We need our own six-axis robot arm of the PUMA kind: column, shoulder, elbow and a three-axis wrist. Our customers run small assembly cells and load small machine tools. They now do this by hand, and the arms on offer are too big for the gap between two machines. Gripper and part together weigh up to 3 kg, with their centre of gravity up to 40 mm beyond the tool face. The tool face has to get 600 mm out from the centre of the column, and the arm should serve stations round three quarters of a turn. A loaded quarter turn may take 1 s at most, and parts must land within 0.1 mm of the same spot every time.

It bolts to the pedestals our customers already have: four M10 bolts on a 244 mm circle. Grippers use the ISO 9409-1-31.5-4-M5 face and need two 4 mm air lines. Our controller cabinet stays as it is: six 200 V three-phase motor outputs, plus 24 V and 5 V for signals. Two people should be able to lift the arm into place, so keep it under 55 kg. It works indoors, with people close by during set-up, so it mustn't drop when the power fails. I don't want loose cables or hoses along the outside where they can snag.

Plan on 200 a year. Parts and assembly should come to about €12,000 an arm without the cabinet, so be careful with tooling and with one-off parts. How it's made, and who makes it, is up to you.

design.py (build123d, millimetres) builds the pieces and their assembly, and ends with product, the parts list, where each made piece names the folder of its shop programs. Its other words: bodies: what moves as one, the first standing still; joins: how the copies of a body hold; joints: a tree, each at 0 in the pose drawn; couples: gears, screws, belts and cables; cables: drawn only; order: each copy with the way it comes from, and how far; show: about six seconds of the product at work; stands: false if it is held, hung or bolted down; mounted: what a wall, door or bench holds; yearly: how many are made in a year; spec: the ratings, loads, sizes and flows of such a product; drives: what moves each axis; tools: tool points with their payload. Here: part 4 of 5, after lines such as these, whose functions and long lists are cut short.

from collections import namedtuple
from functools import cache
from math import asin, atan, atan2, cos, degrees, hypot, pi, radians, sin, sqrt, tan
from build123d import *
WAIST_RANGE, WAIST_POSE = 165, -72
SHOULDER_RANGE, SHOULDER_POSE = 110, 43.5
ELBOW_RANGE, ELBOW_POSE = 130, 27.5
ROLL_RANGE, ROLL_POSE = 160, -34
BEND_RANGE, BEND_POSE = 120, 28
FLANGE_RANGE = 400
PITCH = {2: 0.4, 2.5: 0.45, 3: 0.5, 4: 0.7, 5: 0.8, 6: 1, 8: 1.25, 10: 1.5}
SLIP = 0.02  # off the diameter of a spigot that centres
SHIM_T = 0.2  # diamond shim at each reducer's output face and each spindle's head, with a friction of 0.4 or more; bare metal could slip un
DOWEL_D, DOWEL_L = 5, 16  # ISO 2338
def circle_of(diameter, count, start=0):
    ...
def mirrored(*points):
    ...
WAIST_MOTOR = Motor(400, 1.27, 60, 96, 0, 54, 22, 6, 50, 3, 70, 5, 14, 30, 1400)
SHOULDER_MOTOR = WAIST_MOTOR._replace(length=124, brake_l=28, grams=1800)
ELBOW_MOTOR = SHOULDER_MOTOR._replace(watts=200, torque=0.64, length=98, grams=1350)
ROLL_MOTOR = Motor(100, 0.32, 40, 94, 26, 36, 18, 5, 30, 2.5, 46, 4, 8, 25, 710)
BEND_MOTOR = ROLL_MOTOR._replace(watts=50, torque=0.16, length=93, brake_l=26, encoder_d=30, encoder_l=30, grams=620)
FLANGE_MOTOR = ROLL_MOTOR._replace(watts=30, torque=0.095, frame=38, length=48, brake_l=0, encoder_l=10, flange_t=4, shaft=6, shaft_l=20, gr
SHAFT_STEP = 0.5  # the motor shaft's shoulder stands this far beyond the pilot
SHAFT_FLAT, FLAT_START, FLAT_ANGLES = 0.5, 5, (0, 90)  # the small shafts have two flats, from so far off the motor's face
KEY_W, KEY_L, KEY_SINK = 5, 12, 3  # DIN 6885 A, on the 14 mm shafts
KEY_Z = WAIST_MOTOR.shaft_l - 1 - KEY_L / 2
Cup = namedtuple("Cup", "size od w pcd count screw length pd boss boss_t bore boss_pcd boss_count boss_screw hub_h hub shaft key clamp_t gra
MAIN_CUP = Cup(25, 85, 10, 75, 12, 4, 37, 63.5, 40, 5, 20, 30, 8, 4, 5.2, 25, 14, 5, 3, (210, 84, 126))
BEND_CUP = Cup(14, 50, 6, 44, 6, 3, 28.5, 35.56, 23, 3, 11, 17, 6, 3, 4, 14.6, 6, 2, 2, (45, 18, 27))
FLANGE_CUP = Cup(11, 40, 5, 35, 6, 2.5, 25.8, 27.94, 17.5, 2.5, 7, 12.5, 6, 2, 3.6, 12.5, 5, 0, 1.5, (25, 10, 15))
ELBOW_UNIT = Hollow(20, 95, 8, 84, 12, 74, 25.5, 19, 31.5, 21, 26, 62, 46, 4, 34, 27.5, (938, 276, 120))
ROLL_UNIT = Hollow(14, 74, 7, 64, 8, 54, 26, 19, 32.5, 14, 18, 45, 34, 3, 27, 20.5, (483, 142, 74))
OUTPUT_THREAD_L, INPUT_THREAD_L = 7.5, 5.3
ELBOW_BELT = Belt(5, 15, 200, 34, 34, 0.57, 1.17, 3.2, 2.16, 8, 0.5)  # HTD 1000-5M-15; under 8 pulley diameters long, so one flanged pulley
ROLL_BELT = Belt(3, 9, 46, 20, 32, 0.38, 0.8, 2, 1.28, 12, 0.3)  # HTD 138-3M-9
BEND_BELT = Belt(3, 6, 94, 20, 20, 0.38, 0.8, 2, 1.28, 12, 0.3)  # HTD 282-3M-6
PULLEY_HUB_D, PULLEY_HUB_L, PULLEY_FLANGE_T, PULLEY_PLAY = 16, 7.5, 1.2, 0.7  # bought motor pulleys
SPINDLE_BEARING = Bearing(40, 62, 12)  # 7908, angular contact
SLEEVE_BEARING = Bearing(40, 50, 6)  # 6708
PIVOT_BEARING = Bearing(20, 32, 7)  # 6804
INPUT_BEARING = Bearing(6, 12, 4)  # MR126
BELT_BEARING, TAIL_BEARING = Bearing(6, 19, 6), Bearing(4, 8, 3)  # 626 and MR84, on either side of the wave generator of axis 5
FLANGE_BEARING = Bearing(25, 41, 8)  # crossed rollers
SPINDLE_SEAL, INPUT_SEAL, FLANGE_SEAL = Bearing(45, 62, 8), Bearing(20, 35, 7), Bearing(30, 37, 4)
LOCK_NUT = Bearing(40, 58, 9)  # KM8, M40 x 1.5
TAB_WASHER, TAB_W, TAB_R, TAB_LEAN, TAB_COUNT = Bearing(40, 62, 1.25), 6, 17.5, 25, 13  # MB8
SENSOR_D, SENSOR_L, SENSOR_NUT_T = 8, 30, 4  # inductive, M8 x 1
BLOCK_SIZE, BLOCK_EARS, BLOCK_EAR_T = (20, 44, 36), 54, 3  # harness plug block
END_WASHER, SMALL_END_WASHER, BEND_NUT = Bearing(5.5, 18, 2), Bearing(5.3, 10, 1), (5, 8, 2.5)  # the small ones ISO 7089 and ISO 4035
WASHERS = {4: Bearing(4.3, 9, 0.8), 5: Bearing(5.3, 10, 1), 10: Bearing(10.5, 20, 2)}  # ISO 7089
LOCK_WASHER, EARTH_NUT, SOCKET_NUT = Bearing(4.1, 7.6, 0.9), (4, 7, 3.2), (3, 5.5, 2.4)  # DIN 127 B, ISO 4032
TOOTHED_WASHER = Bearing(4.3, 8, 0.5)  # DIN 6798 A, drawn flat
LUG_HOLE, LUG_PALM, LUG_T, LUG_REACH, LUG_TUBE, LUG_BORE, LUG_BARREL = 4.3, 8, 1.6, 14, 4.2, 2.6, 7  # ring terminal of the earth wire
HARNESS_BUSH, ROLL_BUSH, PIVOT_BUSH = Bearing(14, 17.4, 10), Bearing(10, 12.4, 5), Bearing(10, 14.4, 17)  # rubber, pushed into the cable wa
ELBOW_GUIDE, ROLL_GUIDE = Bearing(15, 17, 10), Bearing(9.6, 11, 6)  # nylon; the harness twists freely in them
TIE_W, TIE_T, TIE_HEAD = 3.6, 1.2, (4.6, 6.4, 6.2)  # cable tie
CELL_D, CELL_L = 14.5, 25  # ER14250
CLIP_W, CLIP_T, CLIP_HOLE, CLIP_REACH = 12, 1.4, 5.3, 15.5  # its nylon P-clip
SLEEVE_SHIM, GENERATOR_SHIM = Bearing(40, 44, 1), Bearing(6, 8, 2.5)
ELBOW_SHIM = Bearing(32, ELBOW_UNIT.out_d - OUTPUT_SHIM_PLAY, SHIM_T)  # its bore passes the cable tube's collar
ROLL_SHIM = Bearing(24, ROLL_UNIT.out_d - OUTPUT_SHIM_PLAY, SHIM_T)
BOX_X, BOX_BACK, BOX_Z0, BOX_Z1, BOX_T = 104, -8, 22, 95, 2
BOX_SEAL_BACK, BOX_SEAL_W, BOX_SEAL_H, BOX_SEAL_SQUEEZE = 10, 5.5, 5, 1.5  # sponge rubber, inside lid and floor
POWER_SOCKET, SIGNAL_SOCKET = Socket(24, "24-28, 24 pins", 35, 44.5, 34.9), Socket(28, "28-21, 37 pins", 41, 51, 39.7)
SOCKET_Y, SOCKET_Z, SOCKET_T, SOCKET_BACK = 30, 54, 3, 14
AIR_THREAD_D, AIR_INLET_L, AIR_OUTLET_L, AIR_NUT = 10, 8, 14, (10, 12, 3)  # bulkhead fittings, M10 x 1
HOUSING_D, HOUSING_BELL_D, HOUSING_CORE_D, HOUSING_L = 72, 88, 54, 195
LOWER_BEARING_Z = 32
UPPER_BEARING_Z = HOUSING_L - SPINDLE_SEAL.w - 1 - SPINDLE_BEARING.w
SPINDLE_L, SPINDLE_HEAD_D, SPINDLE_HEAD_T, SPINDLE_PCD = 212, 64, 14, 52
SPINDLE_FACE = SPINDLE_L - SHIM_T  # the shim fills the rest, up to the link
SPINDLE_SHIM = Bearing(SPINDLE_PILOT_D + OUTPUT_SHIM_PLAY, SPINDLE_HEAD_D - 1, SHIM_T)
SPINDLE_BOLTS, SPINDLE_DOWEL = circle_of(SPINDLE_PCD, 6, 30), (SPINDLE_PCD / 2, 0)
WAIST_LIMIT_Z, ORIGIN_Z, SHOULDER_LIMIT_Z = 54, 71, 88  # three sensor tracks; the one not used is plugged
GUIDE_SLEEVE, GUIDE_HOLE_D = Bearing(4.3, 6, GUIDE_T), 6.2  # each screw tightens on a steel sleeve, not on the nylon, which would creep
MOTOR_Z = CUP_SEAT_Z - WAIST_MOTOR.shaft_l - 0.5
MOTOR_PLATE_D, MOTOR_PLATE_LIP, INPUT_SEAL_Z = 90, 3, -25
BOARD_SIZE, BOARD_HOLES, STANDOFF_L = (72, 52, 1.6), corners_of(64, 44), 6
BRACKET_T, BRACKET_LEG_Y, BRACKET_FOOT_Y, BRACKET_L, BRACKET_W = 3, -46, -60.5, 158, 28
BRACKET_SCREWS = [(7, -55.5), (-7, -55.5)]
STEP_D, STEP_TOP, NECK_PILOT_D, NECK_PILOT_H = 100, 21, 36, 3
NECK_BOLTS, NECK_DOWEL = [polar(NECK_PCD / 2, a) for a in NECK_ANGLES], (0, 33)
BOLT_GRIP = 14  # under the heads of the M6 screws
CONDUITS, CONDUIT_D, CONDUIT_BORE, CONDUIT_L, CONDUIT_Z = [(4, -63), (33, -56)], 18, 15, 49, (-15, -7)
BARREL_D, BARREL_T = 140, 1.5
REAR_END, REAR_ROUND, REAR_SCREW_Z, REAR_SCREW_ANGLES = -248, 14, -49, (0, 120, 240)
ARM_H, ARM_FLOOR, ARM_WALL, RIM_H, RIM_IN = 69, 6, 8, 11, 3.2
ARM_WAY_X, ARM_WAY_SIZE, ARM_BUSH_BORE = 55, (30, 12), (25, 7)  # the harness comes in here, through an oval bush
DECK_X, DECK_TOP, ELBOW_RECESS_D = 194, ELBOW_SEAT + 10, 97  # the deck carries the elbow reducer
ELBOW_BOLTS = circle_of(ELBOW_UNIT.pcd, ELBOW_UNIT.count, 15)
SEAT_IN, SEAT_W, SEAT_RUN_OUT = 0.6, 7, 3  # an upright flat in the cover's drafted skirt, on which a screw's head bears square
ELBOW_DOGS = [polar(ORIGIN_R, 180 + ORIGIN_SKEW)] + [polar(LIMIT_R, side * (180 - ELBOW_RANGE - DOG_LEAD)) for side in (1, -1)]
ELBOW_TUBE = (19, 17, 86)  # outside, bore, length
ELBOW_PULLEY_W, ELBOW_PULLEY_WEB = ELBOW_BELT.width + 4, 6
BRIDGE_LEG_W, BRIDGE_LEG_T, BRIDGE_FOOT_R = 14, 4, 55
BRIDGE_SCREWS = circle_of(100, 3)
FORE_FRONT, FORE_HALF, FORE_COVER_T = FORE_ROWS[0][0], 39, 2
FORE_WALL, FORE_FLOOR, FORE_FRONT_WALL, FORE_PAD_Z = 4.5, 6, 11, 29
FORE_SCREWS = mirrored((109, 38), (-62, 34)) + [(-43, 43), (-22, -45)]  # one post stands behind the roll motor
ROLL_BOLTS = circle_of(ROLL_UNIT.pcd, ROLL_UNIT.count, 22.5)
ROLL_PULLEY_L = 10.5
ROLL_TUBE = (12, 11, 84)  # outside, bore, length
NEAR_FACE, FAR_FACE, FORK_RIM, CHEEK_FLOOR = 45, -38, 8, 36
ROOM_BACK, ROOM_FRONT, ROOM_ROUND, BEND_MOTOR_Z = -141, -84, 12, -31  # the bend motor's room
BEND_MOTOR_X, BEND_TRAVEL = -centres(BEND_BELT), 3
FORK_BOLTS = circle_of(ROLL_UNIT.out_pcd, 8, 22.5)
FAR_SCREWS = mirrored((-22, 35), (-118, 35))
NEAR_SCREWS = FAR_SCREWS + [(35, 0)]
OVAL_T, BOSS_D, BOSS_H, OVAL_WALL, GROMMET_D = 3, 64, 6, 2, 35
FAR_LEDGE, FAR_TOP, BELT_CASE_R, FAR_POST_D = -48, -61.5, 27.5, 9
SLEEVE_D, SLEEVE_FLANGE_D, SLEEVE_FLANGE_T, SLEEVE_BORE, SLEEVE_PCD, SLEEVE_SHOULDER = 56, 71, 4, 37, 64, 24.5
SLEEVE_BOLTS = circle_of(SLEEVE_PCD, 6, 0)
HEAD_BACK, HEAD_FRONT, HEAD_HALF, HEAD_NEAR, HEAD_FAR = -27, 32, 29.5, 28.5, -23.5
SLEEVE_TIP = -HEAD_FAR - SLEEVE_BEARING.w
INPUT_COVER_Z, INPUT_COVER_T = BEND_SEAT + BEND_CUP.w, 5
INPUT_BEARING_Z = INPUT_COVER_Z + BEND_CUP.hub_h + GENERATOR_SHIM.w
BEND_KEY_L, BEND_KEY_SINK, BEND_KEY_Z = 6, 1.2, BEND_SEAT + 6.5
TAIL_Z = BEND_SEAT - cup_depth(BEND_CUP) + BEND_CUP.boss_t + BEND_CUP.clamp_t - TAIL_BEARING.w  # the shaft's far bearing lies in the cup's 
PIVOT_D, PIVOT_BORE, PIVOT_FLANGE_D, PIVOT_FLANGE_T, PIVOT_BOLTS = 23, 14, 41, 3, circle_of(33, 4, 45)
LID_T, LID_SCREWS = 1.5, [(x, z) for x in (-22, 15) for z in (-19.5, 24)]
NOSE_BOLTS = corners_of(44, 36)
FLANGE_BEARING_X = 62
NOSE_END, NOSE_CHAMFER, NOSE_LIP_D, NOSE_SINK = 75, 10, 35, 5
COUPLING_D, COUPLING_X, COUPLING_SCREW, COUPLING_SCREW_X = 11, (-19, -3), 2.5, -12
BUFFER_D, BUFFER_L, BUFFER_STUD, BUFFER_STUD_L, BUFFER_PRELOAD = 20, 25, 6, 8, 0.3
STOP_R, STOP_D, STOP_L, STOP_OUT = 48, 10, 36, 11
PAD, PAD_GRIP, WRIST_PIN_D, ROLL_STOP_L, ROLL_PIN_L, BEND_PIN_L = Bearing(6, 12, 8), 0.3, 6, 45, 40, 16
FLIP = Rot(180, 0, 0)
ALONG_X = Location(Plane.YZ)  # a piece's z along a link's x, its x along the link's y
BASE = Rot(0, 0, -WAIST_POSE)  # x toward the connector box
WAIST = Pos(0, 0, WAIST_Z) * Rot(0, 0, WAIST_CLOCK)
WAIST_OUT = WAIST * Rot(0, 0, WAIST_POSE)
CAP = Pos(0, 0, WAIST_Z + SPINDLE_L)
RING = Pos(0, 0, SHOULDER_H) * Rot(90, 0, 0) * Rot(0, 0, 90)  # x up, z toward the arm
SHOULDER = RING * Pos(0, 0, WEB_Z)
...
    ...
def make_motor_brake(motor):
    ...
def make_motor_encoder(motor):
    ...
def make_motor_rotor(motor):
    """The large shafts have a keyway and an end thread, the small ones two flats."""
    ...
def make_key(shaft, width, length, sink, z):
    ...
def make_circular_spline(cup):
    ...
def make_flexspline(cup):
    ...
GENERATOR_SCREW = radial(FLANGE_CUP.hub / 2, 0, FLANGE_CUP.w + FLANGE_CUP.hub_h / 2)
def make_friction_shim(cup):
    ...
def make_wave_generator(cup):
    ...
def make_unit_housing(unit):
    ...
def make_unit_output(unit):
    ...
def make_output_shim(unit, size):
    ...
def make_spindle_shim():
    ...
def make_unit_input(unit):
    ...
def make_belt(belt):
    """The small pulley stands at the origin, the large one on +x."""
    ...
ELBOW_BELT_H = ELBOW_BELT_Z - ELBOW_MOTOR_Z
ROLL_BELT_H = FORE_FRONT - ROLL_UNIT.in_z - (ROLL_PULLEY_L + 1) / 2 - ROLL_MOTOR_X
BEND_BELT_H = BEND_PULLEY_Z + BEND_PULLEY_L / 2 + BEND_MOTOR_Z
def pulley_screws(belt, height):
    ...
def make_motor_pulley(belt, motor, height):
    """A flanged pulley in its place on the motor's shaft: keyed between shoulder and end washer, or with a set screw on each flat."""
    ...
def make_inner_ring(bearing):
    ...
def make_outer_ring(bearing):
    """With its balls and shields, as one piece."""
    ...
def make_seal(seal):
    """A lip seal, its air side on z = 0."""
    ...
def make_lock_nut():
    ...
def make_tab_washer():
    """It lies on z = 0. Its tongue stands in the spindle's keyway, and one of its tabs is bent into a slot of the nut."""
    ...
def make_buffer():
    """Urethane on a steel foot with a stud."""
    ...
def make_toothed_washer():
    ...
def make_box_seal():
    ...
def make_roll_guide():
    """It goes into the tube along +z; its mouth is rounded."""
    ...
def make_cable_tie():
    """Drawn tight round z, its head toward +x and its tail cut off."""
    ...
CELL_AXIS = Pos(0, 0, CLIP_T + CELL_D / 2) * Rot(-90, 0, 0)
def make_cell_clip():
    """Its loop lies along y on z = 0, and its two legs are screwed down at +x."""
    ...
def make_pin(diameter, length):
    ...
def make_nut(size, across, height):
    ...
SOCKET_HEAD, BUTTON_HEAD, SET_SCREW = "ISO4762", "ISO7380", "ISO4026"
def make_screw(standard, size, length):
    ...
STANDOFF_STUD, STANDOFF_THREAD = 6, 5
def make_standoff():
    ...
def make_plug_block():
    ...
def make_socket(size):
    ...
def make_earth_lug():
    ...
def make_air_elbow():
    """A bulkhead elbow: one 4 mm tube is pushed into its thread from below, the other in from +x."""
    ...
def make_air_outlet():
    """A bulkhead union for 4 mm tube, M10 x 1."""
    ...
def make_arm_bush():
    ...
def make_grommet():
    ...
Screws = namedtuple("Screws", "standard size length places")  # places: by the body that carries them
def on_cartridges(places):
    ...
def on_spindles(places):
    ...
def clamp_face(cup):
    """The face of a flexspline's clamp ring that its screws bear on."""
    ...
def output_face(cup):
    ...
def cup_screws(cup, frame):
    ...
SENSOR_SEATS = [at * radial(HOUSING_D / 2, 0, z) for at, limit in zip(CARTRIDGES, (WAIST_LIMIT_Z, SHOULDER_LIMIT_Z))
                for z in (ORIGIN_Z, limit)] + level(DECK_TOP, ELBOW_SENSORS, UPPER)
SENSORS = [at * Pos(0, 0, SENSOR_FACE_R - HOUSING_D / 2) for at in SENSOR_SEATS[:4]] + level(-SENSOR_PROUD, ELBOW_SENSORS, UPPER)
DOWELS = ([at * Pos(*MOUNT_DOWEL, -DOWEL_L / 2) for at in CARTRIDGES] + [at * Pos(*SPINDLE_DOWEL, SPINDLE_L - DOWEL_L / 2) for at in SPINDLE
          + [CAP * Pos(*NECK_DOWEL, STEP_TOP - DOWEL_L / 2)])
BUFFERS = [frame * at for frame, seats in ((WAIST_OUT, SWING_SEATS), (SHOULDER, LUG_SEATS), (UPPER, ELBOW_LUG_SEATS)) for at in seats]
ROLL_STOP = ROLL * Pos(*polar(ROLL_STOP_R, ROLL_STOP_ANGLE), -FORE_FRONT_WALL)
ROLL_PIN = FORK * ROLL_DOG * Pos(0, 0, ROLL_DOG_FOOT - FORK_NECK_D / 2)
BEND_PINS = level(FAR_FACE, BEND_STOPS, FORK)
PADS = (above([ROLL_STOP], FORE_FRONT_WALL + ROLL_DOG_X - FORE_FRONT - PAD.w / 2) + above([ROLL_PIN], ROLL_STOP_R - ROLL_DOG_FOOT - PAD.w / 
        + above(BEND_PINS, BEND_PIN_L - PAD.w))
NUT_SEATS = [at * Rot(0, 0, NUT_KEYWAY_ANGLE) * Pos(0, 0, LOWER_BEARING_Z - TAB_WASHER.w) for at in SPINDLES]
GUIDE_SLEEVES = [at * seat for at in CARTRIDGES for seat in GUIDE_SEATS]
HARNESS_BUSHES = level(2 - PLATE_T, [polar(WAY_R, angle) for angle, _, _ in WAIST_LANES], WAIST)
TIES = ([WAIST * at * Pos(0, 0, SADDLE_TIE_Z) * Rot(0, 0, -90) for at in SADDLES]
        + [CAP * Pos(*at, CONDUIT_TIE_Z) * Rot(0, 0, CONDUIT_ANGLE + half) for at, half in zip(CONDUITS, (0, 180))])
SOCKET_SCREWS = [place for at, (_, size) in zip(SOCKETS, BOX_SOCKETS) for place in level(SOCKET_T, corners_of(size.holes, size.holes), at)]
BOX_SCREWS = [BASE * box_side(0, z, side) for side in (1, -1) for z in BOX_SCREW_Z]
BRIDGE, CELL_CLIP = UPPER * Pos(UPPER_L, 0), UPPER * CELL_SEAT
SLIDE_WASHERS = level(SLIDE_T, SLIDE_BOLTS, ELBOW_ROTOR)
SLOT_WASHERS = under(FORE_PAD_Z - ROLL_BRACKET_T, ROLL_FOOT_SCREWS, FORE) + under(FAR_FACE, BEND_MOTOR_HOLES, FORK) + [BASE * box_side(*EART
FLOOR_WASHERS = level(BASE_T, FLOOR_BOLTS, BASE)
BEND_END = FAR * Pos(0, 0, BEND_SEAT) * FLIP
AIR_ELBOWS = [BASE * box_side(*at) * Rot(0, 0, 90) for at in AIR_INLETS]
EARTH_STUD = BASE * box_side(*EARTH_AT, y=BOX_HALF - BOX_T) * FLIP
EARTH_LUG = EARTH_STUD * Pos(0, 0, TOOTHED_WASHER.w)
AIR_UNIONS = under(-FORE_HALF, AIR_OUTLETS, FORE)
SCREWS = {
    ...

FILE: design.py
    "Motor screw": Screws(SOCKET_HEAD, 5, 16, on_cartridges(under(MOTOR_Z - WAIST_MOTOR.flange_t, motor_holes(WAIST_MOTOR)))),
    "Bracket screw": Screws(SOCKET_HEAD, 4, 12, {body: under(-BRACKET_T, BRACKET_SCREWS, at) for body, at in zip(("base", "shoulder"), BRACKETS)}),
    "Track plug": Screws(SET_SCREW, 8, 8, {body: [at * radial(HOUSING_D / 2 - 0.5, 0, z)]
                                           for body, at, z in zip(("base", "shoulder"), CARTRIDGES, (SHOULDER_LIMIT_Z, WAIST_LIMIT_Z))}),
    "Cup screw": Screws(SOCKET_HEAD, 4, 16, on_spindles(cup_screws(MAIN_CUP, IN_CARTRIDGE))),
    "Shaft end screw": Screws(SOCKET_HEAD, 5, 12, {body: above([at], END_WASHER.w)
                                                   for body, at in zip(("waist rotor", "shoulder rotor", "elbow rotor"), SHAFT_ENDS)}),
    "Spindle screw": Screws(SOCKET_HEAD, 6, 25, on_spindles(level(SPINDLE_L + BOLT_GRIP, SPINDLE_BOLTS))),
    "Neck screw": Screws(SOCKET_HEAD, 6, 25, {"shoulder": under(STEP_TOP - BOLT_GRIP, NECK_BOLTS, CAP)}),
    "Barrel screw": Screws(BUTTON_HEAD, 3, 6, {"shoulder": [at * place for at in BARREL_SHELLS for place in barrel_places(BARREL_D / 2)]
                                               + [RING * radial(BARREL_D / 2, a, REAR_SCREW_Z) for a in REAR_SCREW_ANGLES]}),
    "Board screw": Screws(BUTTON_HEAD, 3, 6, {body: level(BOARD_SIZE[2], BOARD_HOLES, at) for body, at in zip(("base", "shoulder", "upper arm"), BOARDS)}),
    "Block screw": Screws(SOCKET_HEAD, 3, 8, {body: level(BLOCK_EAR_T, mirrored((0, BLOCK_EARS / 2)), at)
                                              for body, at in zip(("upper arm", "forearm"), BLOCKS)}),
    "Reducer screw": Screws(SOCKET_HEAD, 3, 16, {"upper arm": level(ELBOW_UNIT.flange_t, ELBOW_BOLTS, ELBOW),
                                                 "forearm": level(ROLL_UNIT.flange_t, ROLL_BOLTS, ROLL)}),
    "Elbow pulley screw": Screws(SOCKET_HEAD, 3, 10, {"elbow input": level(ELBOW_PULLEY_WEB, circle_of(ELBOW_UNIT.in_pcd, 6), ELBOW_IN)}),
    "Elbow motor screw": Screws(SOCKET_HEAD, 5, 12, {"upper arm": under(-ELBOW_MOTOR.flange_t, motor_holes(ELBOW_MOTOR), ELBOW_DRIVE)}),
    "Slide screw": Screws(SOCKET_HEAD, 5, 16, {"upper arm": above(SLIDE_WASHERS, WASHERS[5].w)}),
    "Bridge screw": Screws(BUTTON_HEAD, 4, 10, {"upper arm": level(DECK_TOP + BRIDGE_LEG_T, BRIDGE_SCREWS, BRIDGE)}),
    "Clip screw": Screws(SOCKET_HEAD, 5, 10, {"upper arm": [CELL_CLIP * Pos(CLIP_REACH, 0, 2 * CLIP_T)]}),
    "Band screw": Screws(BUTTON_HEAD, 3, 6, {"upper arm": [UPPER * at for at in band_places(RIM_IN)]}),
    "Cover screw": Screws(BUTTON_HEAD, 3, 8, {"upper arm": [UPPER * at for at in cover_places(SEAT_IN)]}),
    "Elbow screw": Screws(SOCKET_HEAD, 4, 14, {"forearm": under(FORE_PAD_Z, circle_of(ELBOW_UNIT.out_pcd, 8), FORE)}),
    "Sensor dog": Screws(BUTTON_HEAD, 4, 6, {"forearm": level(FORE_HALF, ELBOW_DOGS, FORE)}),
    "Roll motor screw": Screws(SOCKET_HEAD, 4, 10, {"forearm": under(-ROLL_MOTOR.flange_t, motor_holes(ROLL_MOTOR), ROLL_DRIVE)}),
    "Roll bracket screw": Screws(SOCKET_HEAD, 4, 10, {"forearm": above(SLOT_WASHERS[:2], WASHERS[4].w)}),
    "Forearm cover screw": Screws(BUTTON_HEAD, 3, 8, {"forearm": under(-FORE_HALF, FORE_SCREWS, FORE)}),
    "Roll pulley screw": Screws(SOCKET_HEAD, 3, 14, {"roll input": level(ROLL_PULLEY_L, circle_of(ROLL_UNIT.in_pcd, 6), ROLL_IN)}),
    "Pulley set screw": Screws(SET_SCREW, 3, 4, {
        body: [at * place for place in above(pulley_screws(belt, height), -SHAFT_FLAT)]
        for body, at, belt, height in (("roll rotor", ROLL_ROTOR, ROLL_BELT, ROLL_BELT_H), ("bend rotor", BEND_ROTOR, BEND_BELT, BEND_BELT_H))}),
    "Fork screw": Screws(SOCKET_HEAD, 3, 30, {"fork": level(0, FORK_BOLTS, FORK * Pos(ROOM_BACK, 0, 0) * ALONG_X)}),
    "Bend motor screw": Screws(SOCKET_HEAD, 4, 12, {"fork": above(SLOT_WASHERS[2:4], WASHERS[4].w)}),
    "Sleeve screw": Screws(SOCKET_HEAD, 3, 10, {"fork": level(SLEEVE_FLANGE_T - FAR_FACE, SLEEVE_BOLTS, FAR)}),
    "Bend ring screw": Screws(SOCKET_HEAD, 3, 16, {"fork": level(INPUT_COVER_Z + INPUT_COVER_T, circle_of(BEND_CUP.pcd, BEND_CUP.count), FAR)}),
    "Pivot screw": Screws(SOCKET_HEAD, 3, 8, {"fork": level(CHEEK_FLOOR + PIVOT_FLANGE_T, PIVOT_BOLTS, FORK)}),
    "Near cover screw": Screws(BUTTON_HEAD, 2.5, 8, {"fork": level(NEAR_FACE + OVAL_T, NEAR_SCREWS, FORK)}),
    "Far cover screw": Screws(BUTTON_HEAD, 2.5, 16, {"fork": level(-FAR_LEDGE, FAR_SCREWS, FAR)}),
    "Bend cup screw": Screws(SOCKET_HEAD, 3, 10, {"head": cup_screws(BEND_CUP, BEND_OUT)}),
    "Flange motor screw": Screws(SOCKET_HEAD, 4, 10, {"head": under(-FLANGE_MOTOR.flange_t, motor_holes(FLANGE_MOTOR), FLANGE_DRIVE)}),
    "Flange ring screw": Screws(SOCKET_HEAD, 2.5, 10, {"head": level(FLANGE_CUP.w, circle_of(FLANGE_CUP.pcd, FLANGE_CUP.count), FLANGE)}),
    "Nose screw": Screws(SOCKET_HEAD, 4, 45, {"head": level(NOSE_END - NOSE_SINK, NOSE_BOLTS, NOSE)}),
    "Lid screw": Screws(BUTTON_HEAD, 2.5, 6, {"head": level(LID_T, LID_SCREWS, WRIST * HEAD_TOP)}),
    "Coupling set screw": Screws(SET_SCREW, COUPLING_SCREW, 3, {"flange rotor": [NOSE * radial(COUPLING_D / 2, 180, COUPLING_SCREW_X)]}),
    "Generator set screw": Screws(SET_SCREW, 2, 3, {"flange rotor": [FLANGE * GENERATOR_SCREW * Pos(0, 0, 3 - SHAFT_FLAT + (FLANGE_CUP.shaft - FLANGE_CUP.hub) / 2)]}),
    "Flange cup screw": Screws(SOCKET_HEAD, 2, 12, {"flange": cup_screws(FLANGE_CUP, FLANGE)}),
}


def screwed_in(name):
    standard, size, length, places = SCREWS[name]
    return [at * make_screw(standard, size, length) for group in places.values() for at in group]

if __name__ == "__main__":
    housing, spindle, clamp_ring, motor_plate, spacer = make_spindle_housing(), make_spindle(), make_clamp_ring(), make_motor_plate(), make_input_spacer()
    column_shell, seam_strip, bracket = make_column_shell(), make_seam_strip(), make_board_bracket()
    spindle_outer, spindle_inner = make_outer_ring(SPINDLE_BEARING), make_inner_ring(SPINDLE_BEARING)
    main_ring, main_cup, main_generator = make_circular_spline(MAIN_CUP), make_flexspline(MAIN_CUP), make_wave_generator(MAIN_CUP)
    spindle_seal, input_seal, lock_nut = make_seal(SPINDLE_SEAL), make_seal(INPUT_SEAL), make_lock_nut()
    motor_key, end_washer = make_key(WAIST_MOTOR.shaft, KEY_W, KEY_L, KEY_SINK, KEY_Z), ring_of(END_WASHER)
    dowel, bend_pin, guide_sleeve = make_pin(DOWEL_D, DOWEL_L), make_pin(WRIST_PIN_D, BEND_PIN_L), ring_of(GUIDE_SLEEVE)
    buffer, stop_pad, tab_washer, cable_tie = make_buffer(), ring_of(PAD._replace(bore=PAD.bore - PAD_GRIP)), make_tab_washer(), make_cable_tie()
    box_plate, box_seal, toothed_washer = make_box_plate(), make_box_seal(), make_toothed_washer()
    elbow_guide = ring_of(ELBOW_GUIDE._replace(od=ELBOW_GUIDE.od - 2 * SLIP))
    sensor, sensor_nut = make_pin(SENSOR_D, SENSOR_L), make_nut(SENSOR_D, 13, SENSOR_NUT_T)
    standoff, plug_block, conduit = make_standoff(), make_plug_block(), make_cable_tube(CONDUIT_D, CONDUIT_BORE, CONDUIT_L)
    air_elbow, air_outlet, air_nut, socket_nut = make_air_elbow(), make_air_outlet(), make_nut(*AIR_NUT), make_nut(*SOCKET_NUT)
    main_shim, flange_shim, harness_bush = make_friction_shim(MAIN_CUP), make_friction_shim(FLANGE_CUP), ring_of(HARNESS_BUSH)
    spindle_shim = make_spindle_shim()
    washers = {size: ring_of(WASHERS[size]) for size in WASHERS}
    bearing_heights = (LOWER_BEARING_Z, UPPER_BEARING_Z)

    assembly = Compound(children=[
        BASE * make_base_flange(),  # Base flange-1
        BASE * make_column_tube(),  # Column tube-1
        WAIST * make_top_plate(),  # Top plate-1
        BASE * make_connector_box(),  # Connector box-1
        *[BASE * Pos(0, 0, z) * box_plate for z in (BOX_Z0, BOX_Z1 - BOX_T)],  # Box plate
        *[BASE * Pos(0, 0, z) * box_seal for z in (BOX_Z0 + BOX_T, BOX_Z1 - BOX_T - BOX_SEAL_H)],  # Box seal
        SOCKETS[0] * make_socket(POWER_SOCKET),  # Power socket-1
        SOCKETS[1] * make_socket(SIGNAL_SOCKET),  # Cable socket-1
        *[at * Pos(0, 0, -SOCKET_T - BOX_T) * FLIP * socket_nut for at in SOCKET_SCREWS],  # Socket nut
        *[at * air_elbow for at in AIR_ELBOWS],  # Air inlet
        *[at * FLIP * air_nut for at in above(AIR_ELBOWS, -BOX_T) + above(AIR_UNIONS, -FORE_COVER_T)],  # Bulkhead nut
        *[at * harness_bush for at in HARNESS_BUSHES],  # Harness bush
        *[at * toothed_washer for at in BOX_SCREWS + [EARTH_STUD]],  # Toothed washer
        EARTH_LUG * make_earth_lug(),  # Earth lug-1
        EARTH_LUG * Pos(0, 0, LUG_T) * ring_of(LOCK_WASHER),  # Earth lock washer-1
        EARTH_LUG * Pos(0, 0, LUG_T + LOCK_WASHER.w) * make_nut(*EARTH_NUT),  # Earth nut-1
        *[at * column_shell for at in COLUMN_SHELLS],  # Column shell
        *[at * seam_strip for at in COLUMN_SHELLS],  # Seam strip

        *[at * housing for at in CARTRIDGES],  # Spindle housing
        *[at * spindle for at in SPINDLES],  # Spindle
        *[at * Pos(0, 0, z) * spindle_outer for at in CARTRIDGES for z in bearing_heights],  # Spindle bearing outer ring
        *[at * Pos(0, 0, z) * spindle_inner for at in SPINDLES for z in bearing_heights],  # Spindle bearing inner ring
        *[at * Pos(0, 0, HOUSING_L) * FLIP * spindle_seal for at in CARTRIDGES],  # Spindle seal
        *[at * tab_washer for at in NUT_SEATS],  # Tab washer
        *[at * Pos(0, 0, -LOCK_NUT.w) * lock_nut for at in NUT_SEATS],  # Lock nut
        *[at * IN_CARTRIDGE * Pos(0, 0, clamp_face(MAIN_CUP)) * FLIP * clamp_ring for at in SPINDLES],  # Clamp ring
        *[at * IN_CARTRIDGE * output_face(MAIN_CUP) * main_shim for at in SPINDLES],  # Cup shim
        *[at * Pos(0, 0, SPINDLE_FACE) * spindle_shim for at in SPINDLES],  # Spindle shim
        *[at * motor_plate for at in CARTRIDGES],  # Motor plate
        *[at * Pos(0, 0, INPUT_SEAL_Z) * input_seal for at in CARTRIDGES],  # Input seal
        *[at * Pos(0, 0, WAIST_MOTOR.pilot_h + SHAFT_STEP) * spacer for at in MAIN_DRIVES],  # Input spacer
        *[at * bracket for at in BRACKETS],  # Board bracket
        *[at * guide_sleeve for at in GUIDE_SLEEVES],  # Guide sleeve

        WAIST * IN_CARTRIDGE * main_ring,  # Waist circular spline-1
        WAIST_OUT * IN_CARTRIDGE * main_cup,  # Waist flexspline-1
        WAIST * IN_CARTRIDGE * main_generator,  # Waist wave generator-1
        MAIN_DRIVES[0] * make_motor_stator(WAIST_MOTOR),  # Waist stator-1
        MAIN_DRIVES[0] * make_motor_rotor(WAIST_MOTOR),  # Waist rotor-1
        MAIN_DRIVES[0] * make_motor_encoder(WAIST_MOTOR),  # Waist encoder-1
        WAIST * make_waist_guide(),  # Waist guide-1
        WAIST_OUT * make_swing_stop(),  # Swing stop-1
        WAIST * Pos(-STOP_R, 0, HOUSING_L + STOP_OUT - STOP_L) * make_pin(STOP_D, STOP_L),  # Stop pin-1

        CAP * make_cap(),  # Cap-1
        RING * make_shoulder_housing(),  # Shoulder housing-1
        RING * make_rear_cover(),  # Rear cover-1
        BARREL_SHELLS[0] * make_upper_shell(),  # Upper shell-1
        BARREL_SHELLS[1] * make_lower_shell(),  # Lower shell-1
        *[CAP * Pos(*at, z) * conduit for at, z in zip(CONDUITS, CONDUIT_Z)],  # Conduit
        SHOULDER * IN_CARTRIDGE * main_ring,  # Shoulder circular spline-1
        SHOULDER_OUT * IN_CARTRIDGE * main_cup,  # Shoulder flexspline-1
        SHOULDER * IN_CARTRIDGE * main_generator,  # Shoulder wave generator-1
        MAIN_DRIVES[1] * make_motor_stator(SHOULDER_MOTOR),  # Shoulder stator-1
        MAIN_DRIVES[1] * make_motor_rotor(SHOULDER_MOTOR),  # Shoulder rotor-1
        MAIN_DRIVES[1] * make_motor_brake(SHOULDER_MOTOR),  # Shoulder brake-1
        MAIN_DRIVES[1] * make_motor_encoder(SHOULDER_MOTOR),  # Shoulder encoder-1
        SHOULDER * make_shoulder_guide(),  # Shoulder guide-1

        UPPER * make_upper_arm(),  # Upper arm-1
        UPPER * Pos(ARM_WAY_X, 0, 0) * make_arm_bush(),  # Arm bush-1
        UPPER * make_elbow_band(),  # Elbow band-1
        UPPER * make_arm_cover(),  # Arm cover-1
        ELBOW_ROTOR * make_motor_slide(),  # Motor slide-1
        ELBOW_DRIVE * make_motor_stator(ELBOW_MOTOR),  # Elbow stator-1
        ELBOW_ROTOR * make_motor_rotor(ELBOW_MOTOR),  # Elbow rotor-1
        ELBOW_DRIVE * make_motor_brake(ELBOW_MOTOR),  # Elbow brake-1
        ELBOW_DRIVE * make_motor_encoder(ELBOW_MOTOR),  # Elbow encoder-1
        ELBOW_ROTOR * make_motor_pulley(ELBOW_BELT, ELBOW_MOTOR, ELBOW_BELT_H),  # Elbow motor pulley-1
        ELBOW_ROTOR * Pos(0, 0, ELBOW_BELT_H - ELBOW_BELT.width / 2) * make_belt(ELBOW_BELT),  # Elbow belt-1
        ELBOW_IN * make_elbow_pulley(),  # Elbow pulley-1
        BRIDGE * make_elbow_bridge(),  # Elbow bridge-1
        CELL_CLIP * make_cell_clip(),  # Cell clip-1
        CELL_CLIP * CELL_AXIS * Pos(0, 0, -CELL_L / 2) * make_pin(CELL_D, CELL_L),  # Backup cell-1
        ELBOW * make_unit_housing(ELBOW_UNIT),  # Elbow reducer housing-1
        ELBOW * make_unit_input(ELBOW_UNIT),  # Elbow reducer input-1
        ELBOW_OUT * make_unit_output(ELBOW_UNIT),  # Elbow reducer output-1
        ELBOW_OUT * make_output_shim(ELBOW_UNIT, ELBOW_SHIM),  # Elbow shim-1

        FORE * make_forearm(),  # Forearm-1
        FORE * make_forearm_cover(),  # Forearm cover-1
        FORE * Pos(0, 0, FORE_PAD_Z) * make_elbow_tube(),  # Elbow tube-1
        *[FORE * Pos(0, 0, FORE_PAD_Z + z) * elbow_guide for z in (ELBOW_TUBE[2] - ELBOW_GUIDE.w, 0)],  # Elbow guide
        *[at * air_outlet for at in AIR_UNIONS],  # Air outlet
        FORE * make_roll_bracket(),  # Roll bracket-1
        ROLL_DRIVE * make_motor_stator(ROLL_MOTOR),  # Roll stator-1
        ROLL_ROTOR * make_motor_rotor(ROLL_MOTOR),  # Roll rotor-1
        ROLL_DRIVE * make_motor_brake(ROLL_MOTOR),  # Roll brake-1
        ROLL_DRIVE * make_motor_encoder(ROLL_MOTOR),  # Roll encoder-1
        ROLL_ROTOR * make_motor_pulley(ROLL_BELT, ROLL_MOTOR, ROLL_BELT_H),  # Roll motor pulley-1
        ROLL_ROTOR * Pos(0, 0, ROLL_BELT_H - ROLL_BELT.width / 2) * Rot(0, 0, 180) * make_belt(ROLL_BELT),  # Roll belt-1
        ROLL_IN * make_roll_pulley(),  # Roll pulley-1
        ROLL * make_unit_housing(ROLL_UNIT),  # Roll reducer housing-1
        ROLL_LINE * make_unit_input(ROLL_UNIT),  # Roll reducer input-1
        ROLL_OUT * make_unit_output(ROLL_UNIT),  # Roll reducer output-1
        ROLL_OUT * make_output_shim(ROLL_UNIT, ROLL_SHIM),  # Roll shim-1

        FORK * make_fork(),  # Fork-1
        FORK * Pos(ROOM_BACK - ROLL_BUSH.w - ROLL_TUBE[2], 0, 0) * ALONG_X * make_roll_tube(),  # Roll tube-1
        FORK * Pos(ROOM_BACK - ROLL_BUSH.w - ROLL_TUBE[2], 0, 0) * ALONG_X * make_roll_guide(),  # Roll guide-1
        FORK * Pos(ROOM_BACK - ROLL_BUSH.w, 0, 0) * ALONG_X * ring_of(ROLL_BUSH),  # Roll bush-1
        FORK * Pos(0, 0, NEAR_FACE) * make_near_cover(),  # Near cover-1
        FORK * Pos(BEND_MOTOR_X, 0, NEAR_FACE) * make_grommet(),  # Grommet-1
        FAR * Pos(0, 0, -FAR_FACE) * make_far_cover(),  # Far cover-1
        BEND_DRIVE * make_motor_stator(BEND_MOTOR),  # Bend stator-1
        BEND_ROTOR * make_motor_rotor(BEND_MOTOR),  # Bend rotor-1
        BEND_DRIVE * make_motor_brake(BEND_MOTOR),  # Bend brake-1
        BEND_DRIVE * make_motor_encoder(BEND_MOTOR),  # Bend encoder-1
        BEND_ROTOR * make_motor_pulley(BEND_BELT, BEND_MOTOR, BEND_BELT_H),  # Bend motor pulley-1
        BEND_ROTOR * Pos(0, 0, BEND_BELT_H - BEND_BELT.width / 2) * Rot(0, 0, 180) * make_belt(BEND_BELT),  # Bend belt-1
        FAR * make_bend_sleeve(),  # Bend sleeve-1
        FAR * make_input_cover(),  # Input cover-1
        FAR * make_bend_shaft(),  # Bend shaft-1
        FAR * make_key(BEND_CUP.shaft, BEND_CUP.key, BEND_KEY_L, BEND_KEY_SINK, BEND_KEY_Z),  # Bend key-1
        FAR * Pos(0, 0, INPUT_BEARING_Z - GENERATOR_SHIM.w) * ring_of(GENERATOR_SHIM),  # Generator shim-1
        BEND_END * ring_of(SMALL_END_WASHER),  # Bend end washer-1
        BEND_END * Pos(0, 0, SMALL_END_WASHER.w) * make_nut(*BEND_NUT),  # Bend nut-1
        FAR * Pos(0, 0, INPUT_BEARING_Z) * make_outer_ring(BELT_BEARING),  # Belt bearing outer ring-1
        FAR * Pos(0, 0, INPUT_BEARING_Z) * make_inner_ring(BELT_BEARING),  # Belt bearing inner ring-1
        FAR * Pos(0, 0, TAIL_Z) * make_outer_ring(TAIL_BEARING),  # Tail bearing outer ring-1
        FAR * Pos(0, 0, TAIL_Z) * make_inner_ring(TAIL_BEARING),  # Tail bearing inner ring-1
        BEND * make_circular_spline(BEND_CUP),  # Bend circular spline-1
        BEND * make_wave_generator(BEND_CUP),  # Bend wave generator-1
        BEND_OUT * make_flexspline(BEND_CUP),  # Bend flexspline-1
        BEND_OUT * output_face(BEND_CUP) * make_friction_shim(BEND_CUP),  # Bend cup shim-1
        BEND_OUT * Pos(0, 0, clamp_face(BEND_CUP)) * FLIP * make_bend_clamp(),  # Bend clamp-1
        FAR * Pos(0, 0, SLEEVE_TIP) * make_outer_ring(SLEEVE_BEARING),  # Sleeve bearing outer ring-1
        FAR * Pos(0, 0, SLEEVE_TIP) * make_inner_ring(SLEEVE_BEARING),  # Sleeve bearing inner ring-1
        FAR * Pos(0, 0, -HEAD_FAR) * ring_of(SLEEVE_SHIM),  # Sleeve shim-1
        FORK * make_pivot(),  # Pivot-1
        FORK * Pos(0, 0, CHEEK_FLOOR + PIVOT_FLANGE_T - PIVOT_BUSH.w) * ring_of(PIVOT_BUSH),  # Pivot bush-1
        FORK * Pos(0, 0, HEAD_NEAR - PIVOT_BEARING.w) * make_outer_ring(PIVOT_BEARING),  # Pivot bearing outer ring-1
        FORK * Pos(0, 0, HEAD_NEAR - PIVOT_BEARING.w) * make_inner_ring(PIVOT_BEARING),  # Pivot bearing inner ring-1
        NOSE * Pos(0, 0, HEAD_FRONT - INPUT_BEARING.w) * make_outer_ring(INPUT_BEARING),  # Input bearing outer ring-1
        NOSE * Pos(0, 0, HEAD_FRONT - INPUT_BEARING.w) * make_inner_ring(INPUT_BEARING),  # Input bearing inner ring-1

        WRIST * make_head(),  # Head-1
        WRIST * HEAD_TOP * make_head_lid(),  # Head lid-1
        NOSE * make_front_block(),  # Front block-1
        NOSE * make_front_plate(),  # Front plate-1
        FLANGE_DRIVE * make_motor_stator(FLANGE_MOTOR),  # Flange stator-1
        FLANGE_ROTOR * make_motor_rotor(FLANGE_MOTOR),  # Flange rotor-1
        FLANGE_DRIVE * make_motor_encoder(FLANGE_MOTOR),  # Flange encoder-1
        NOSE * Rot(0, 0, 180) * make_flange_shaft(),  # Flange shaft-1
        FLANGE * make_circular_spline(FLANGE_CUP),  # Flange circular spline-1
        FLANGE * make_flexspline(FLANGE_CUP),  # Flange flexspline-1
        FLANGE * make_wave_generator(FLANGE_CUP),  # Flange wave generator-1
        FLANGE * Pos(0, 0, clamp_face(FLANGE_CUP)) * FLIP * make_flange_clamp(),  # Flange clamp-1
        *[at * flange_shim for at in (FLANGE * output_face(FLANGE_CUP), NOSE * Pos(0, 0, FLANGE_BEARING_X))],  # Flange cup shim
        NOSE * make_flange_hub(),  # Flange hub-1
        NOSE * Pos(0, 0, FLANGE_BEARING_X) * make_outer_ring(FLANGE_BEARING),  # Flange bearing outer ring-1
        NOSE * Pos(0, 0, FLANGE_BEARING_X) * make_inner_ring(FLANGE_BEARING),  # Flange bearing inner ring-1
        NOSE * Pos(0, 0, NOSE_END) * FLIP * make_seal(FLANGE_SEAL),  # Flange seal-1
        NOSE * make_tool_flange(),  # Tool flange-1

        BOARDS[0] * make_waist_board(),  # Waist board-1
        BOARDS[1] * make_shoulder_board(),  # Shoulder board-1
        BOARDS[2] * make_elbow_board(),  # Elbow board-1
        *[place * standoff for at in SHELVES for place in level(0, BOARD_HOLES, at)],  # Standoff
        *[at * plug_block for at in BLOCKS],  # Harness plug
        *[at * sensor for at in SENSORS],  # Proximity sensor
        *[at * sensor_nut for at in SENSOR_SEATS],  # Sensor nut
        *[at * dowel for at in DOWELS],  # Dowel
        *[at * buffer for at in BUFFERS],  # Buffer
        ROLL_STOP * make_pin(WRIST_PIN_D, ROLL_STOP_L),  # Roll stop pin-1
        ROLL_PIN * make_pin(WRIST_PIN_D, ROLL_PIN_L),  # Roll pin-1
        *[at * bend_pin for at in BEND_PINS],  # Bend pin
        *[at * stop_pad for at in PADS],  # Stop pad
        *[at * cable_tie for at in TIES],  # Cable tie
        *[at * motor_key for at in MAIN_DRIVES + [ELBOW_ROTOR]],  # Motor key
        *[at * end_washer for at in SHAFT_ENDS],  # End washer
        *[at * washers[10] for at in FLOOR_WASHERS],  # Floor washer
        *[at * washers[5] for at in SLIDE_WASHERS],  # Slide washer
        *[at * washers[4] for at in SLOT_WASHERS],  # Washer
        *screwed_in("Floor bolt"),  # Floor bolt
        *screwed_in("Box screw"),  # Box screw
        *screwed_in("Earth screw"),  # Earth screw
        *screwed_in("Socket screw"),  # Socket screw
        *screwed_in("Shell screw"),  # Shell screw
        *screwed_in("Column screw"),  # Column screw
        *screwed_in("Mount screw"),  # Mount screw
        *screwed_in("Guide screw"),  # Guide screw
        *screwed_in("Index screw"),  # Index screw
        *screwed_in("Ring screw"),  # Ring screw
        *screwed_in("Plate screw"),  # Plate screw
        *screwed_in("Motor screw"),  # Motor screw
        *screwed_in("Bracket screw"),  # Bracket screw
        *screwed_in("Track plug"),  # Track plug
        *screwed_in("Cup screw"),  # Cup screw
        *screwed_in("Shaft end screw"),  # Shaft end screw
        *screwed_in("Spindle screw"),  # Spindle screw
        *screwed_in("Neck screw"),  # Neck screw
        *screwed_in("Barrel screw"),  # Barrel screw
        *screwed_in("Board screw"),  # Board screw
        *screwed_in("Block screw"),  # Block screw
        *screwed_in("Reducer screw"),  # Reducer screw
        *screwed_in("Elbow pulley screw"),  # Elbow pulley screw
        *screwed_in("Elbow motor screw"),  # Elbow motor screw
        *screwed_in("Slide screw"),  # Slide screw
        *screwed_in("Bridge screw"),  # Bridge screw
        *screwed_in("Clip screw"),  # Clip screw
        *screwed_in("Band screw"),  # Band screw
        *screwed_in("Cover screw"),  # Cover screw
        *screwed_in("Elbow screw"),  # Elbow screw
        *screwed_in("Sensor dog"),  # Sensor dog
        *screwed_in("Roll motor screw"),  # Roll motor screw
        *screwed_in("Roll bracket screw"),  # Roll bracket screw
        *screwed_in("Forearm cover screw"),  # Forearm cover screw
        *screwed_in("Roll pulley screw"),  # Roll pulley screw
        *screwed_in("Pulley set screw"),  # Pulley set screw
        *screwed_in("Fork screw"),  # Fork screw
        *screwed_in("Bend motor screw"),  # Bend motor screw
        *screwed_in("Sleeve screw"),  # Sleeve screw
        *screwed_in("Bend ring screw"),  # Bend ring screw
        *screwed_in("Pivot screw"),  # Pivot screw
        *screwed_in("Near cover screw"),  # Near cover screw
        *screwed_in("Far cover screw"),  # Far cover screw
        *screwed_in("Bend cup screw"),  # Bend cup screw
        *screwed_in("Flange motor screw"),  # Flange motor screw
        *screwed_in("Flange ring screw"),  # Flange ring screw
        *screwed_in("Nose screw"),  # Nose screw
        *screwed_in("Lid screw"),  # Lid screw
        *screwed_in("Coupling set screw"),  # Coupling set screw
        *screwed_in("Generator set screw"),  # Generator set screw
        *screwed_in("Flange cup screw"),  # Flange cup screw
    ])

# ---------------------------------------------------------------- the product

CREAM, BLUE = "#ede6d2 paint", "#17394b paint"
STEEL, C45, IRON = "mild steel S235", "steel C45", "cast iron"
BILLET, SHEET, CASTING = "aluminium 6061-T6", "aluminium 5052-H32", "aluminium A356"
BOARD_NAMES = ("Waist board", "Shoulder board", "Elbow board")
MADE = {
    "Base flange": (STEEL, BLUE), "Column tube": (STEEL, BLUE), "Top plate": (STEEL, BLUE), "Connector box": ("steel DC01", BLUE),
    "Box plate": ("steel DC01", BLUE), "Swing stop": (C45, "blackened steel"),
    "Waist guide": ("PA6", "white plastic"), "Shoulder guide": ("PA12", "white plastic"), "Elbow bridge": ("PA12", "white plastic"),
    "Column shell": (SHEET, CREAM), "Seam strip": ("steel DC01", "zinc steel"), "Spindle housing": (IRON, "cast iron"), "Spindle": (C45, "steel"),
    "Clamp ring": (C45, "blackened steel"), "Motor plate": (BILLET, "aluminium"), "Input spacer": (C45, "steel"),
    "Board bracket": (STEEL, "zinc steel"), **{name: ("FR4", "green plastic") for name in BOARD_NAMES},
    "Cap": (BILLET, BLUE), "Shoulder housing": (CASTING, BLUE), "Rear cover": ("aluminium 1050-H14", CREAM), "Upper shell": (SHEET, CREAM),
    "Lower shell": (SHEET, CREAM),
    "Upper arm": (CASTING, CREAM), "Elbow band": (SHEET, CREAM), "Arm cover": ("ABS", "#ede6d2 plastic"), "Motor slide": (STEEL, "zinc steel"),
    "Elbow pulley": (BILLET, "aluminium"), "Elbow tube": (BILLET, "aluminium"),
    "Forearm": (CASTING, CREAM), "Forearm cover": (SHEET, CREAM), "Roll bracket": (STEEL, "zinc steel"), "Roll pulley": (BILLET, "aluminium"),
    "Roll tube": ("stainless steel 304", "stainless steel"), "Fork": (CASTING, CREAM), "Near cover": (BILLET, CREAM), "Far cover": (BILLET, CREAM),
    "Bend sleeve": (C45, "steel"), "Input cover": (BILLET, "aluminium"), "Bend shaft": (C45, "steel"), "Bend clamp": (C45, "steel"), "Pivot": (C45, "steel"),
    "Head": (BILLET, "#23282e anodised aluminium"), "Head lid": (SHEET, "aluminium"), "Front block": (BILLET, "#23282e anodised aluminium"),
    "Front plate": (BILLET, "aluminium"),
    "Flange shaft": (C45, "steel"), "Flange hub": (C45, "steel"), "Flange clamp": (C45, "blackened steel"), "Tool flange": (C45, "nickel"),
}

Axis6 = namedtuple("Axis6", "joint on moves frame range pose motor reducer ratio belt rated peak speed")
AXES = [  # rated and peak torque in N m are the reducer's; speed in degrees a second
    Axis6("waist", "base", "shoulder", WAIST, WAIST_RANGE, WAIST_POSE, WAIST_MOTOR, MAIN_CUP, 100, None, 67, 157, 150),
    Axis6("shoulder", "shoulder", "upper arm", SHOULDER, SHOULDER_RANGE, SHOULDER_POSE, SHOULDER_MOTOR, MAIN_CUP, 160, None, 67, 176, 110),
    Axis6("elbow", "upper arm", "forearm", FORE, ELBOW_RANGE, ELBOW_POSE, ELBOW_MOTOR, ELBOW_UNIT, 100, ELBOW_BELT, 40, 82, 150),
    Axis6("roll", "forearm", "fork", ROLL, ROLL_RANGE, ROLL_POSE, ROLL_MOTOR, ROLL_UNIT, 80, ROLL_BELT, 7.8, 23, 200),
    Axis6("bend", "fork", "head", FORK, BEND_RANGE, BEND_POSE, BEND_MOTOR, BEND_CUP, 100, BEND_BELT, 7.8, 28, 220),
    Axis6("flange", "head", "flange", NOSE, FLANGE_RANGE, 0, FLANGE_MOTOR, FLANGE_CUP, 100, None, 5, 11, 270),
]
ROTORS = {"waist": WAIST, "shoulder": SHOULDER, "elbow": ELBOW_ROTOR, "roll": ROLL_ROTOR, "bend": BEND_ROTOR, "flange": NOSE}
INPUTS = {"elbow": (ELBOW_IN, "Elbow pulley-1"), "roll": (ROLL, "Roll pulley-1"), "bend": (FORK, "Bend shaft-1")}


def numbers(vector, digits=3):
    return [round(v, digits) + 0.0 for v in vector]


def point(frame, x=0, y=0, z=0):
    return numbers((frame * Pos(x, y, z)).position)


def way(frame, x=0, y=0, z=1):
    return numbers((frame * Pos(x, y, z)).position - frame.position, 6)


def thread(size, place, length, male=False, pitch=None):
    """A bought part's thread, running down from a place."""
    return {"male": male, "d": size, "pitch": pitch or PITCH[size], "from": point(place), "to": point(place, z=-length)}


def bought(name, material, finish, grams=None, threads=None, **more):
    entry = {"bought": name, "material": material, "finish": finish, "grams": grams, "threads": threads, **more}
    return {key: value for key, value in entry.items() if value}


def reducer_names(axis):
    """The fixed, the output and the input part of an axis's reducer."""
    parts = ("circular spline", "flexspline", "wave generator") if isinstance(axis.reducer, Cup) else ("reducer housing", "reducer output", "reducer input")
    return [f"{axis.joint.title()} {part}" for part in parts]

def motor_names(axis):
    return [f"{axis.joint.title()} {part}" for part in ("rotor", "stator", "encoder", "brake")[:4 if axis.motor.brake_l else 3]]


def drive_pieces(axis):
    """The motor, the reducer and the belt stage of one axis."""
    motor, unit, belt, title = axis.motor, axis.reducer, axis.belt, axis.joint.title()
    name = (f"AC servo motor {motor.watts} W 200 V, {motor.torque} N m, 3000 rpm rated, 5000 at most, frame {motor.frame}, "
            + ("tapped flange, " if motor == BEND_MOTOR else "") + f"with {'incremental UVW' if motor.frame == 60 else 'absolute'} encoder"
            + (" and 24 V spring brake" if motor.brake_l else ""))
    shares = (0.2, 0.5, 0.07, 0.23) if motor.brake_l else (0.25, 0.65, 0.1)
    looks = [("steel", "bright steel"), ("aluminium", "aluminium" if motor == FLANGE_MOTOR else "black paint"), ("plastic", "#1b2733 plastic"),
             ("steel", "dark grey paint")]
    threads = [[thread(5, Pos(0, 0, motor.shaft_l), KEY_L)] if motor.frame == 60 else None,
               [thread(motor.screw, at, motor.flange_t) for at in level(0, motor_holes(motor))] if motor == BEND_MOTOR else None, None, None]
    pieces = {part: bought(name, *look, round(share * motor.grams), tapped) for part, look, share, tapped in zip(motor_names(axis), looks, shares, threads)}
    if isinstance(unit, Cup):
        name = f"strain wave reducer, cup component set {unit.size}, {axis.ratio} to 1, {axis.rated} N m"
        threads = [None, None, None if unit.key else [thread(2, GENERATOR_SCREW, (unit.hub - unit.shaft) / 2)]]
    else:
        name = f"strain wave reducer, hollow-shaft gear unit with output bearing, size {unit.size}, ratio {axis.ratio}, {axis.rated} N m, bore {unit.bore}"
        threads = [None, [thread(unit.out_screw, at, OUTPUT_THREAD_L) for at in level(unit.out_z, circle_of(unit.out_pcd, 8))],
                   [thread(3, at, INPUT_THREAD_L) for at in under(-unit.in_z, circle_of(unit.in_pcd, 6))]]
    for part, finish, grams, tapped in zip(reducer_names(axis), (CREAM if unit == ROLL_UNIT else "grey steel", "bright steel", "bright steel"),
                                           unit.grams, threads):
        pieces[part] = bought(name, "alloy steel", finish, grams, tapped)
    if belt:
        height = {"roll": ROLL_BELT_H, "bend": BEND_BELT_H}.get(axis.joint)
        pieces[f"{title} belt"] = bought(f"timing belt HTD {belt.pitch}M, {belt.width} wide, endless, {belt.pitch * belt.teeth} long, {belt.teeth} teeth",
                                         "rubber", "black rubber")
        pieces[f"{title} motor pulley"] = bought(f"timing pulley HTD {belt.pitch}M, {belt.small} teeth, {belt.width} mm belt, bore {motor.shaft}",
                                                 "aluminium 6061", "aluminium",
                                                 threads=height and [thread(3, at, (PULLEY_HUB_D - motor.shaft) / 2) for at in pulley_screws(belt, height)])
    return pieces


def sized(size):
    return f"{size.bore} x {size.od} x {size.w}"


# Thread lock also seals the screws whose holes open into grease. The earth screw has its lock washers, and a liquid lock would craze the ABS cover.
OTHER_LOCKS = {"Earth screw": "", "Cover screw": " with nylon locking patch DIN 267-28"}


def locked_screw(name):
    standard, size, length, _ = SCREWS[name]
    return {"bought": f"{standard} M{size}x{length}" + OTHER_LOCKS.get(name, " with medium thread lock")}


def bearing_pieces(name, kind, size):
    return {f"{name} bearing {ring} ring": bought(f"{kind}, {sized(size)}", "bearing steel", "ground steel") for ring in ("outer", "inner")}


PIECES = {
    **{name: {"folder": name.lower().replace(" ", "_"), "material": material, "finish": finish} for name, (material, finish) in MADE.items()},
    **{name: entry for axis in AXES for name, entry in drive_pieces(axis).items()},
    **bearing_pieces("Spindle", "angular contact ball bearing 7908", SPINDLE_BEARING),
    **bearing_pieces("Sleeve", "thin section ball bearing 6708 2RS", SLEEVE_BEARING),
    **bearing_pieces("Pivot", "thin section ball bearing 6804 2RS", PIVOT_BEARING),
    **bearing_pieces("Input", "miniature ball bearing MR126 2RS", INPUT_BEARING),
    **bearing_pieces("Belt", "deep groove ball bearing 626 2RS", BELT_BEARING),
    **bearing_pieces("Tail", "miniature ball bearing MR84 ZZ", TAIL_BEARING),
    **bearing_pieces("Flange", "crossed roller bearing", FLANGE_BEARING),
    # a seal's rubber case is 0.2 to 0.3 larger than its seat and its lip 1 smaller than its track; both are drawn as fitted
    **{f"{name} seal": bought(f"rotary shaft seal {sized(size)}, type A, nbr", "rubber NBR", "black rubber")
       for name, size in (("Spindle", SPINDLE_SEAL), ("Input", INPUT_SEAL), ("Flange", FLANGE_SEAL))},
    **{name: locked_screw(name) for name in SCREWS},
    "Floor bolt": bought("socket head anchor screw M10, for the floor", "steel", "black steel", threads=[thread(10, Pos(), SCREWS["Floor bolt"].length, True)]),
    # the track plugs tighten on their taper; they are drawn straight
    "Track plug": bought("taper screw plug DIN906 M8x1, steel, hexagon socket 4, with sealing thread lock", "steel", "black steel",
                         threads=[{**thread(8, Pos(), 8, True, 1), "taper": "1:16"}]),
    "Lock nut": bought("bearing nut KM8, DIN 981, M40 x 1.5", "steel", "bright steel",
                       threads=[thread(LOCK_NUT.bore, Pos(0, 0, LOCK_NUT.w), LOCK_NUT.w, pitch=1.5)]),
    "Tab washer": bought(f"tab washer MB8, DIN 5406, {sized(TAB_WASHER)}", "steel", "bright steel"),
    "Index screw": {**locked_screw("Index screw"), "finish": "stainless steel"},
    "Motor key": bought(f"parallel key DIN6885 A {KEY_W} x {KEY_W} x {KEY_L}", "steel C45", "bright steel"),
    "Bend key": bought(f"parallel key DIN6885 A {BEND_CUP.key} x {BEND_CUP.key} x {BEND_KEY_L}", "steel C45", "bright steel"),
    "End washer": bought(f"shaft end washer {sized(END_WASHER)}", "steel", "zinc steel"),
    "Bend end washer": {"bought": "ISO7089 M5"}, "Bend nut": {"bought": "ISO4035 M5"},
    "Sleeve shim": bought(f"shim ring {sized(SLEEVE_SHIM)}, picked from a set of 0.6 to 1.5 in steps of 0.02", "steel", "bright steel"),
    "Generator shim": bought(f"spacer ring {sized(GENERATOR_SHIM)}", "steel", "bright steel"),
    "Guide sleeve": bought(f"compression limiter, steel spacer sleeve {sized(GUIDE_SLEEVE)}", "steel", "zinc steel"),
    "Floor washer": {"bought": "ISO7089 M10"}, "Slide washer": {"bought": "ISO7089 M5"}, "Washer": {"bought": "ISO7089 M4"},
    "Earth lug": bought("bare ring terminal 2.5 mm2, M4", "copper, tinned", "tin", 1.2), "Earth nut": {"bought": "ISO4032 M4"},
    "Earth lock washer": bought(f"spring lock washer M4, DIN 127 B, {sized(LOCK_WASHER)}", "zinc steel", "zinc steel"),
    "Toothed washer": bought(f"serrated lock washer M4, DIN 6798 A, {sized(TOOTHED_WASHER)}", "zinc steel", "zinc steel"),
    "Box seal": bought(f"self-adhesive sponge rubber strip {BOX_SEAL_W} x {BOX_SEAL_H}, closed cell EPDM foam", "foam", "black rubber"),
    **{f"{name} bush": bought(f"slit rubber cable bush {sized(size)}", "rubber", "black rubber")
       for name, size in (("Harness", HARNESS_BUSH), ("Roll", ROLL_BUSH), ("Pivot", PIVOT_BUSH))},
    "Arm bush": bought(f"slit oval rubber cable bush for a {ARM_WAY_SIZE[0]} x {ARM_WAY_SIZE[1]} slot, {ARM_FLOOR} long", "rubber", "black rubber"),
    "Elbow guide": bought(f"nylon guide sleeve {sized(ELBOW_GUIDE)}", "PA6", "white plastic"),
    "Roll guide": bought(f"nylon guide sleeve with a rounded lip {sized(ROLL_GUIDE)}", "PA6", "white plastic"),
    "Cable tie": bought(f"cable tie {TIE_W} x 140", "PA6", "black plastic", flexible=True),
    "Cell clip": bought(f"nylon P-clip for {CELL_D} mm, {CLIP_W} wide, for M5", "PA6", "white plastic", flexible=True),
    "Backup cell": bought("primary lithium cell ER14250, 3.6 V 1.2 Ah, with protection diode, lead and keyed plug", "steel", "#5a3c8c plastic", 10),
    **{f"{name} shim": bought(f"diamond-coated friction shim {cup.bore} x {cup.boss} x {SHIM_T}, {cup.boss_count} holes", "steel", "grey steel")
       for name, cup in (("Cup", MAIN_CUP), ("Bend cup", BEND_CUP), ("Flange cup", FLANGE_CUP))},
    **{f"{name} shim": bought(f"diamond-coated friction shim {sized(size)}, 8 holes", "steel", "grey steel")
       for name, size in (("Elbow", ELBOW_SHIM), ("Roll", ROLL_SHIM))},
    "Spindle shim": bought(f"diamond-coated friction shim {sized(SPINDLE_SHIM)}, 6 holes and one for the dowel", "steel", "grey steel"),
    "Dowel": {"bought": f"ISO2338 {DOWEL_D}x{DOWEL_L}"}, "Socket nut": {"bought": "ISO4032 M3"},
    **{name: bought(f"hardened dowel pin {size} m6 x {length}, steel, ISO 8734", "hardened steel, 60 HRC", "ground steel")
       for name, size, length in (("Stop pin", STOP_D, STOP_L), ("Roll stop pin", WRIST_PIN_D, ROLL_STOP_L), ("Roll pin", WRIST_PIN_D, ROLL_PIN_L),
                                  ("Bend pin", WRIST_PIN_D, BEND_PIN_L))},
    "Stop pad": bought(f"urethane buffer sleeve {PAD.bore - PAD_GRIP} x {PAD.od} x {PAD.w}", "TPU", "black rubber"),
    "Buffer": bought(f"urethane buffer {BUFFER_D} x {BUFFER_L}, 90 Shore A, with stud M{BUFFER_STUD} x {BUFFER_STUD_L}", "TPU", "black rubber", 14,
                     [thread(BUFFER_STUD, Pos(), BUFFER_STUD_L, True)]),
    "Proximity sensor": bought("inductive proximity sensor M8 x 1, 24 V, 2 mm, NPN, with lead", "brass", "nickel", 15,
                               [thread(SENSOR_D, Pos(0, 0, SENSOR_L), SENSOR_L, True, 1)]),
    "Sensor nut": {"bought": "ISO4035 M8x1"},
    "Standoff": bought(f"board spacer M3, {STANDOFF_L} high, with stud", "brass", "brass", 1.4,
                       [thread(3, Pos(), STANDOFF_STUD, True), thread(3, Pos(0, 0, STANDOFF_L), STANDOFF_THREAD)]),
    # each lead beyond a harness plug has a keyed insert of its own; the inserts and their frame are drawn as one block
    "Harness plug": bought("keyed harness connector, 36 poles, 250 V 5 A, removable crimp contacts, plug and socket with mounting ears", "PA6", "white plastic", 45),
    **{name: bought(f"circular connector MIL-C-5015, box socket, shell {size.shell}, insert {size.insert}, removable crimp contacts, 250 V 13 A",
                    "aluminium", "#3c4436 paint", grams) for name, size, grams in (("Power socket", POWER_SOCKET, 70), ("Cable socket", SIGNAL_SOCKET, 90))},
    "Air inlet": bought("push-in bulkhead elbow M10 x 1, 4 mm tube, 10 bar", "brass", "nickel", 12, [thread(AIR_THREAD_D, Pos(), AIR_INLET_L, True, 1)]),
    "Air outlet": bought("push-in bulkhead union M10 x 1, 4 mm tube, 10 bar", "brass", "nickel", 9, [thread(AIR_THREAD_D, Pos(), AIR_OUTLET_L, True, 1)]),
    "Bulkhead nut": bought("hex lock nut M10x1, 12 across flats, 3 high", "brass", "nickel", threads=[thread(AIR_THREAD_D, Pos(0, 0, 3), 3, pitch=1)]),
    "Conduit": bought(f"rubber cable sleeve {CONDUIT_BORE} x {CONDUIT_D}, {CONDUIT_L} long", "rubber", "black rubber"),
    "Grommet": bought(f"rubber grommet for a {GROMMET_D} mm hole, {GROMMET_D} x {BEND_MOTOR.encoder_d}, {OVAL_T} mm panel", "rubber", "black rubber"),
}


def copies(text):
    """Copy names from a list such as "Spindle-2, Dowel-1-3, Cap": one copy, a run of copies, or the only one."""
    names = []
    for entry in text.split(", "):
        name, *run = entry.split("-")
        first, last = (int(run[0]), int(run[-1])) if run else (1, 1)
        names += [f"{name}-{k}" for k in range(first, last + 1)]
    return names


def screws_on(name, body=None):
    """The copies of a screw that a body carries, with their places."""
    places = [(carrier, at) for carrier, group in SCREWS[name].places.items() for at in group]
    return [(f"{name}-{k}", at) for k, (carrier, at) in enumerate(places, 1) if body in (carrier, None)]


CARRIED = {
    "base": "Base flange",
    "waist rotor": "Waist rotor, Waist wave generator, Input spacer-1, Motor key-1, End washer-1",
    "shoulder": "Spindle-1, Spindle bearing inner ring-1-2, Lock nut-1, Clamp ring-1, Cup shim-1, Spindle shim-1, Waist flexspline, Cap, Shoulder housing, Rear cover, "
                "Upper shell, Lower shell, Conduit-1-2, Spindle housing-2, Spindle bearing outer ring-3-4, Spindle seal-2, Motor plate-2, Input seal-2, "
                "Board bracket-2, Shoulder circular spline, Shoulder stator, Shoulder brake, Shoulder encoder, Shoulder board, Standoff-5-8, "
                "Proximity sensor-3-4, Sensor nut-3-4, Dowel-2-3, Dowel-5, Tab washer-1, Swing stop, Buffer-1-4, Shoulder guide, "
                "Guide sleeve-3-4, Cable tie-3-4",
    "shoulder rotor": "Shoulder rotor, Shoulder wave generator, Input spacer-2, Motor key-2, End washer-2",
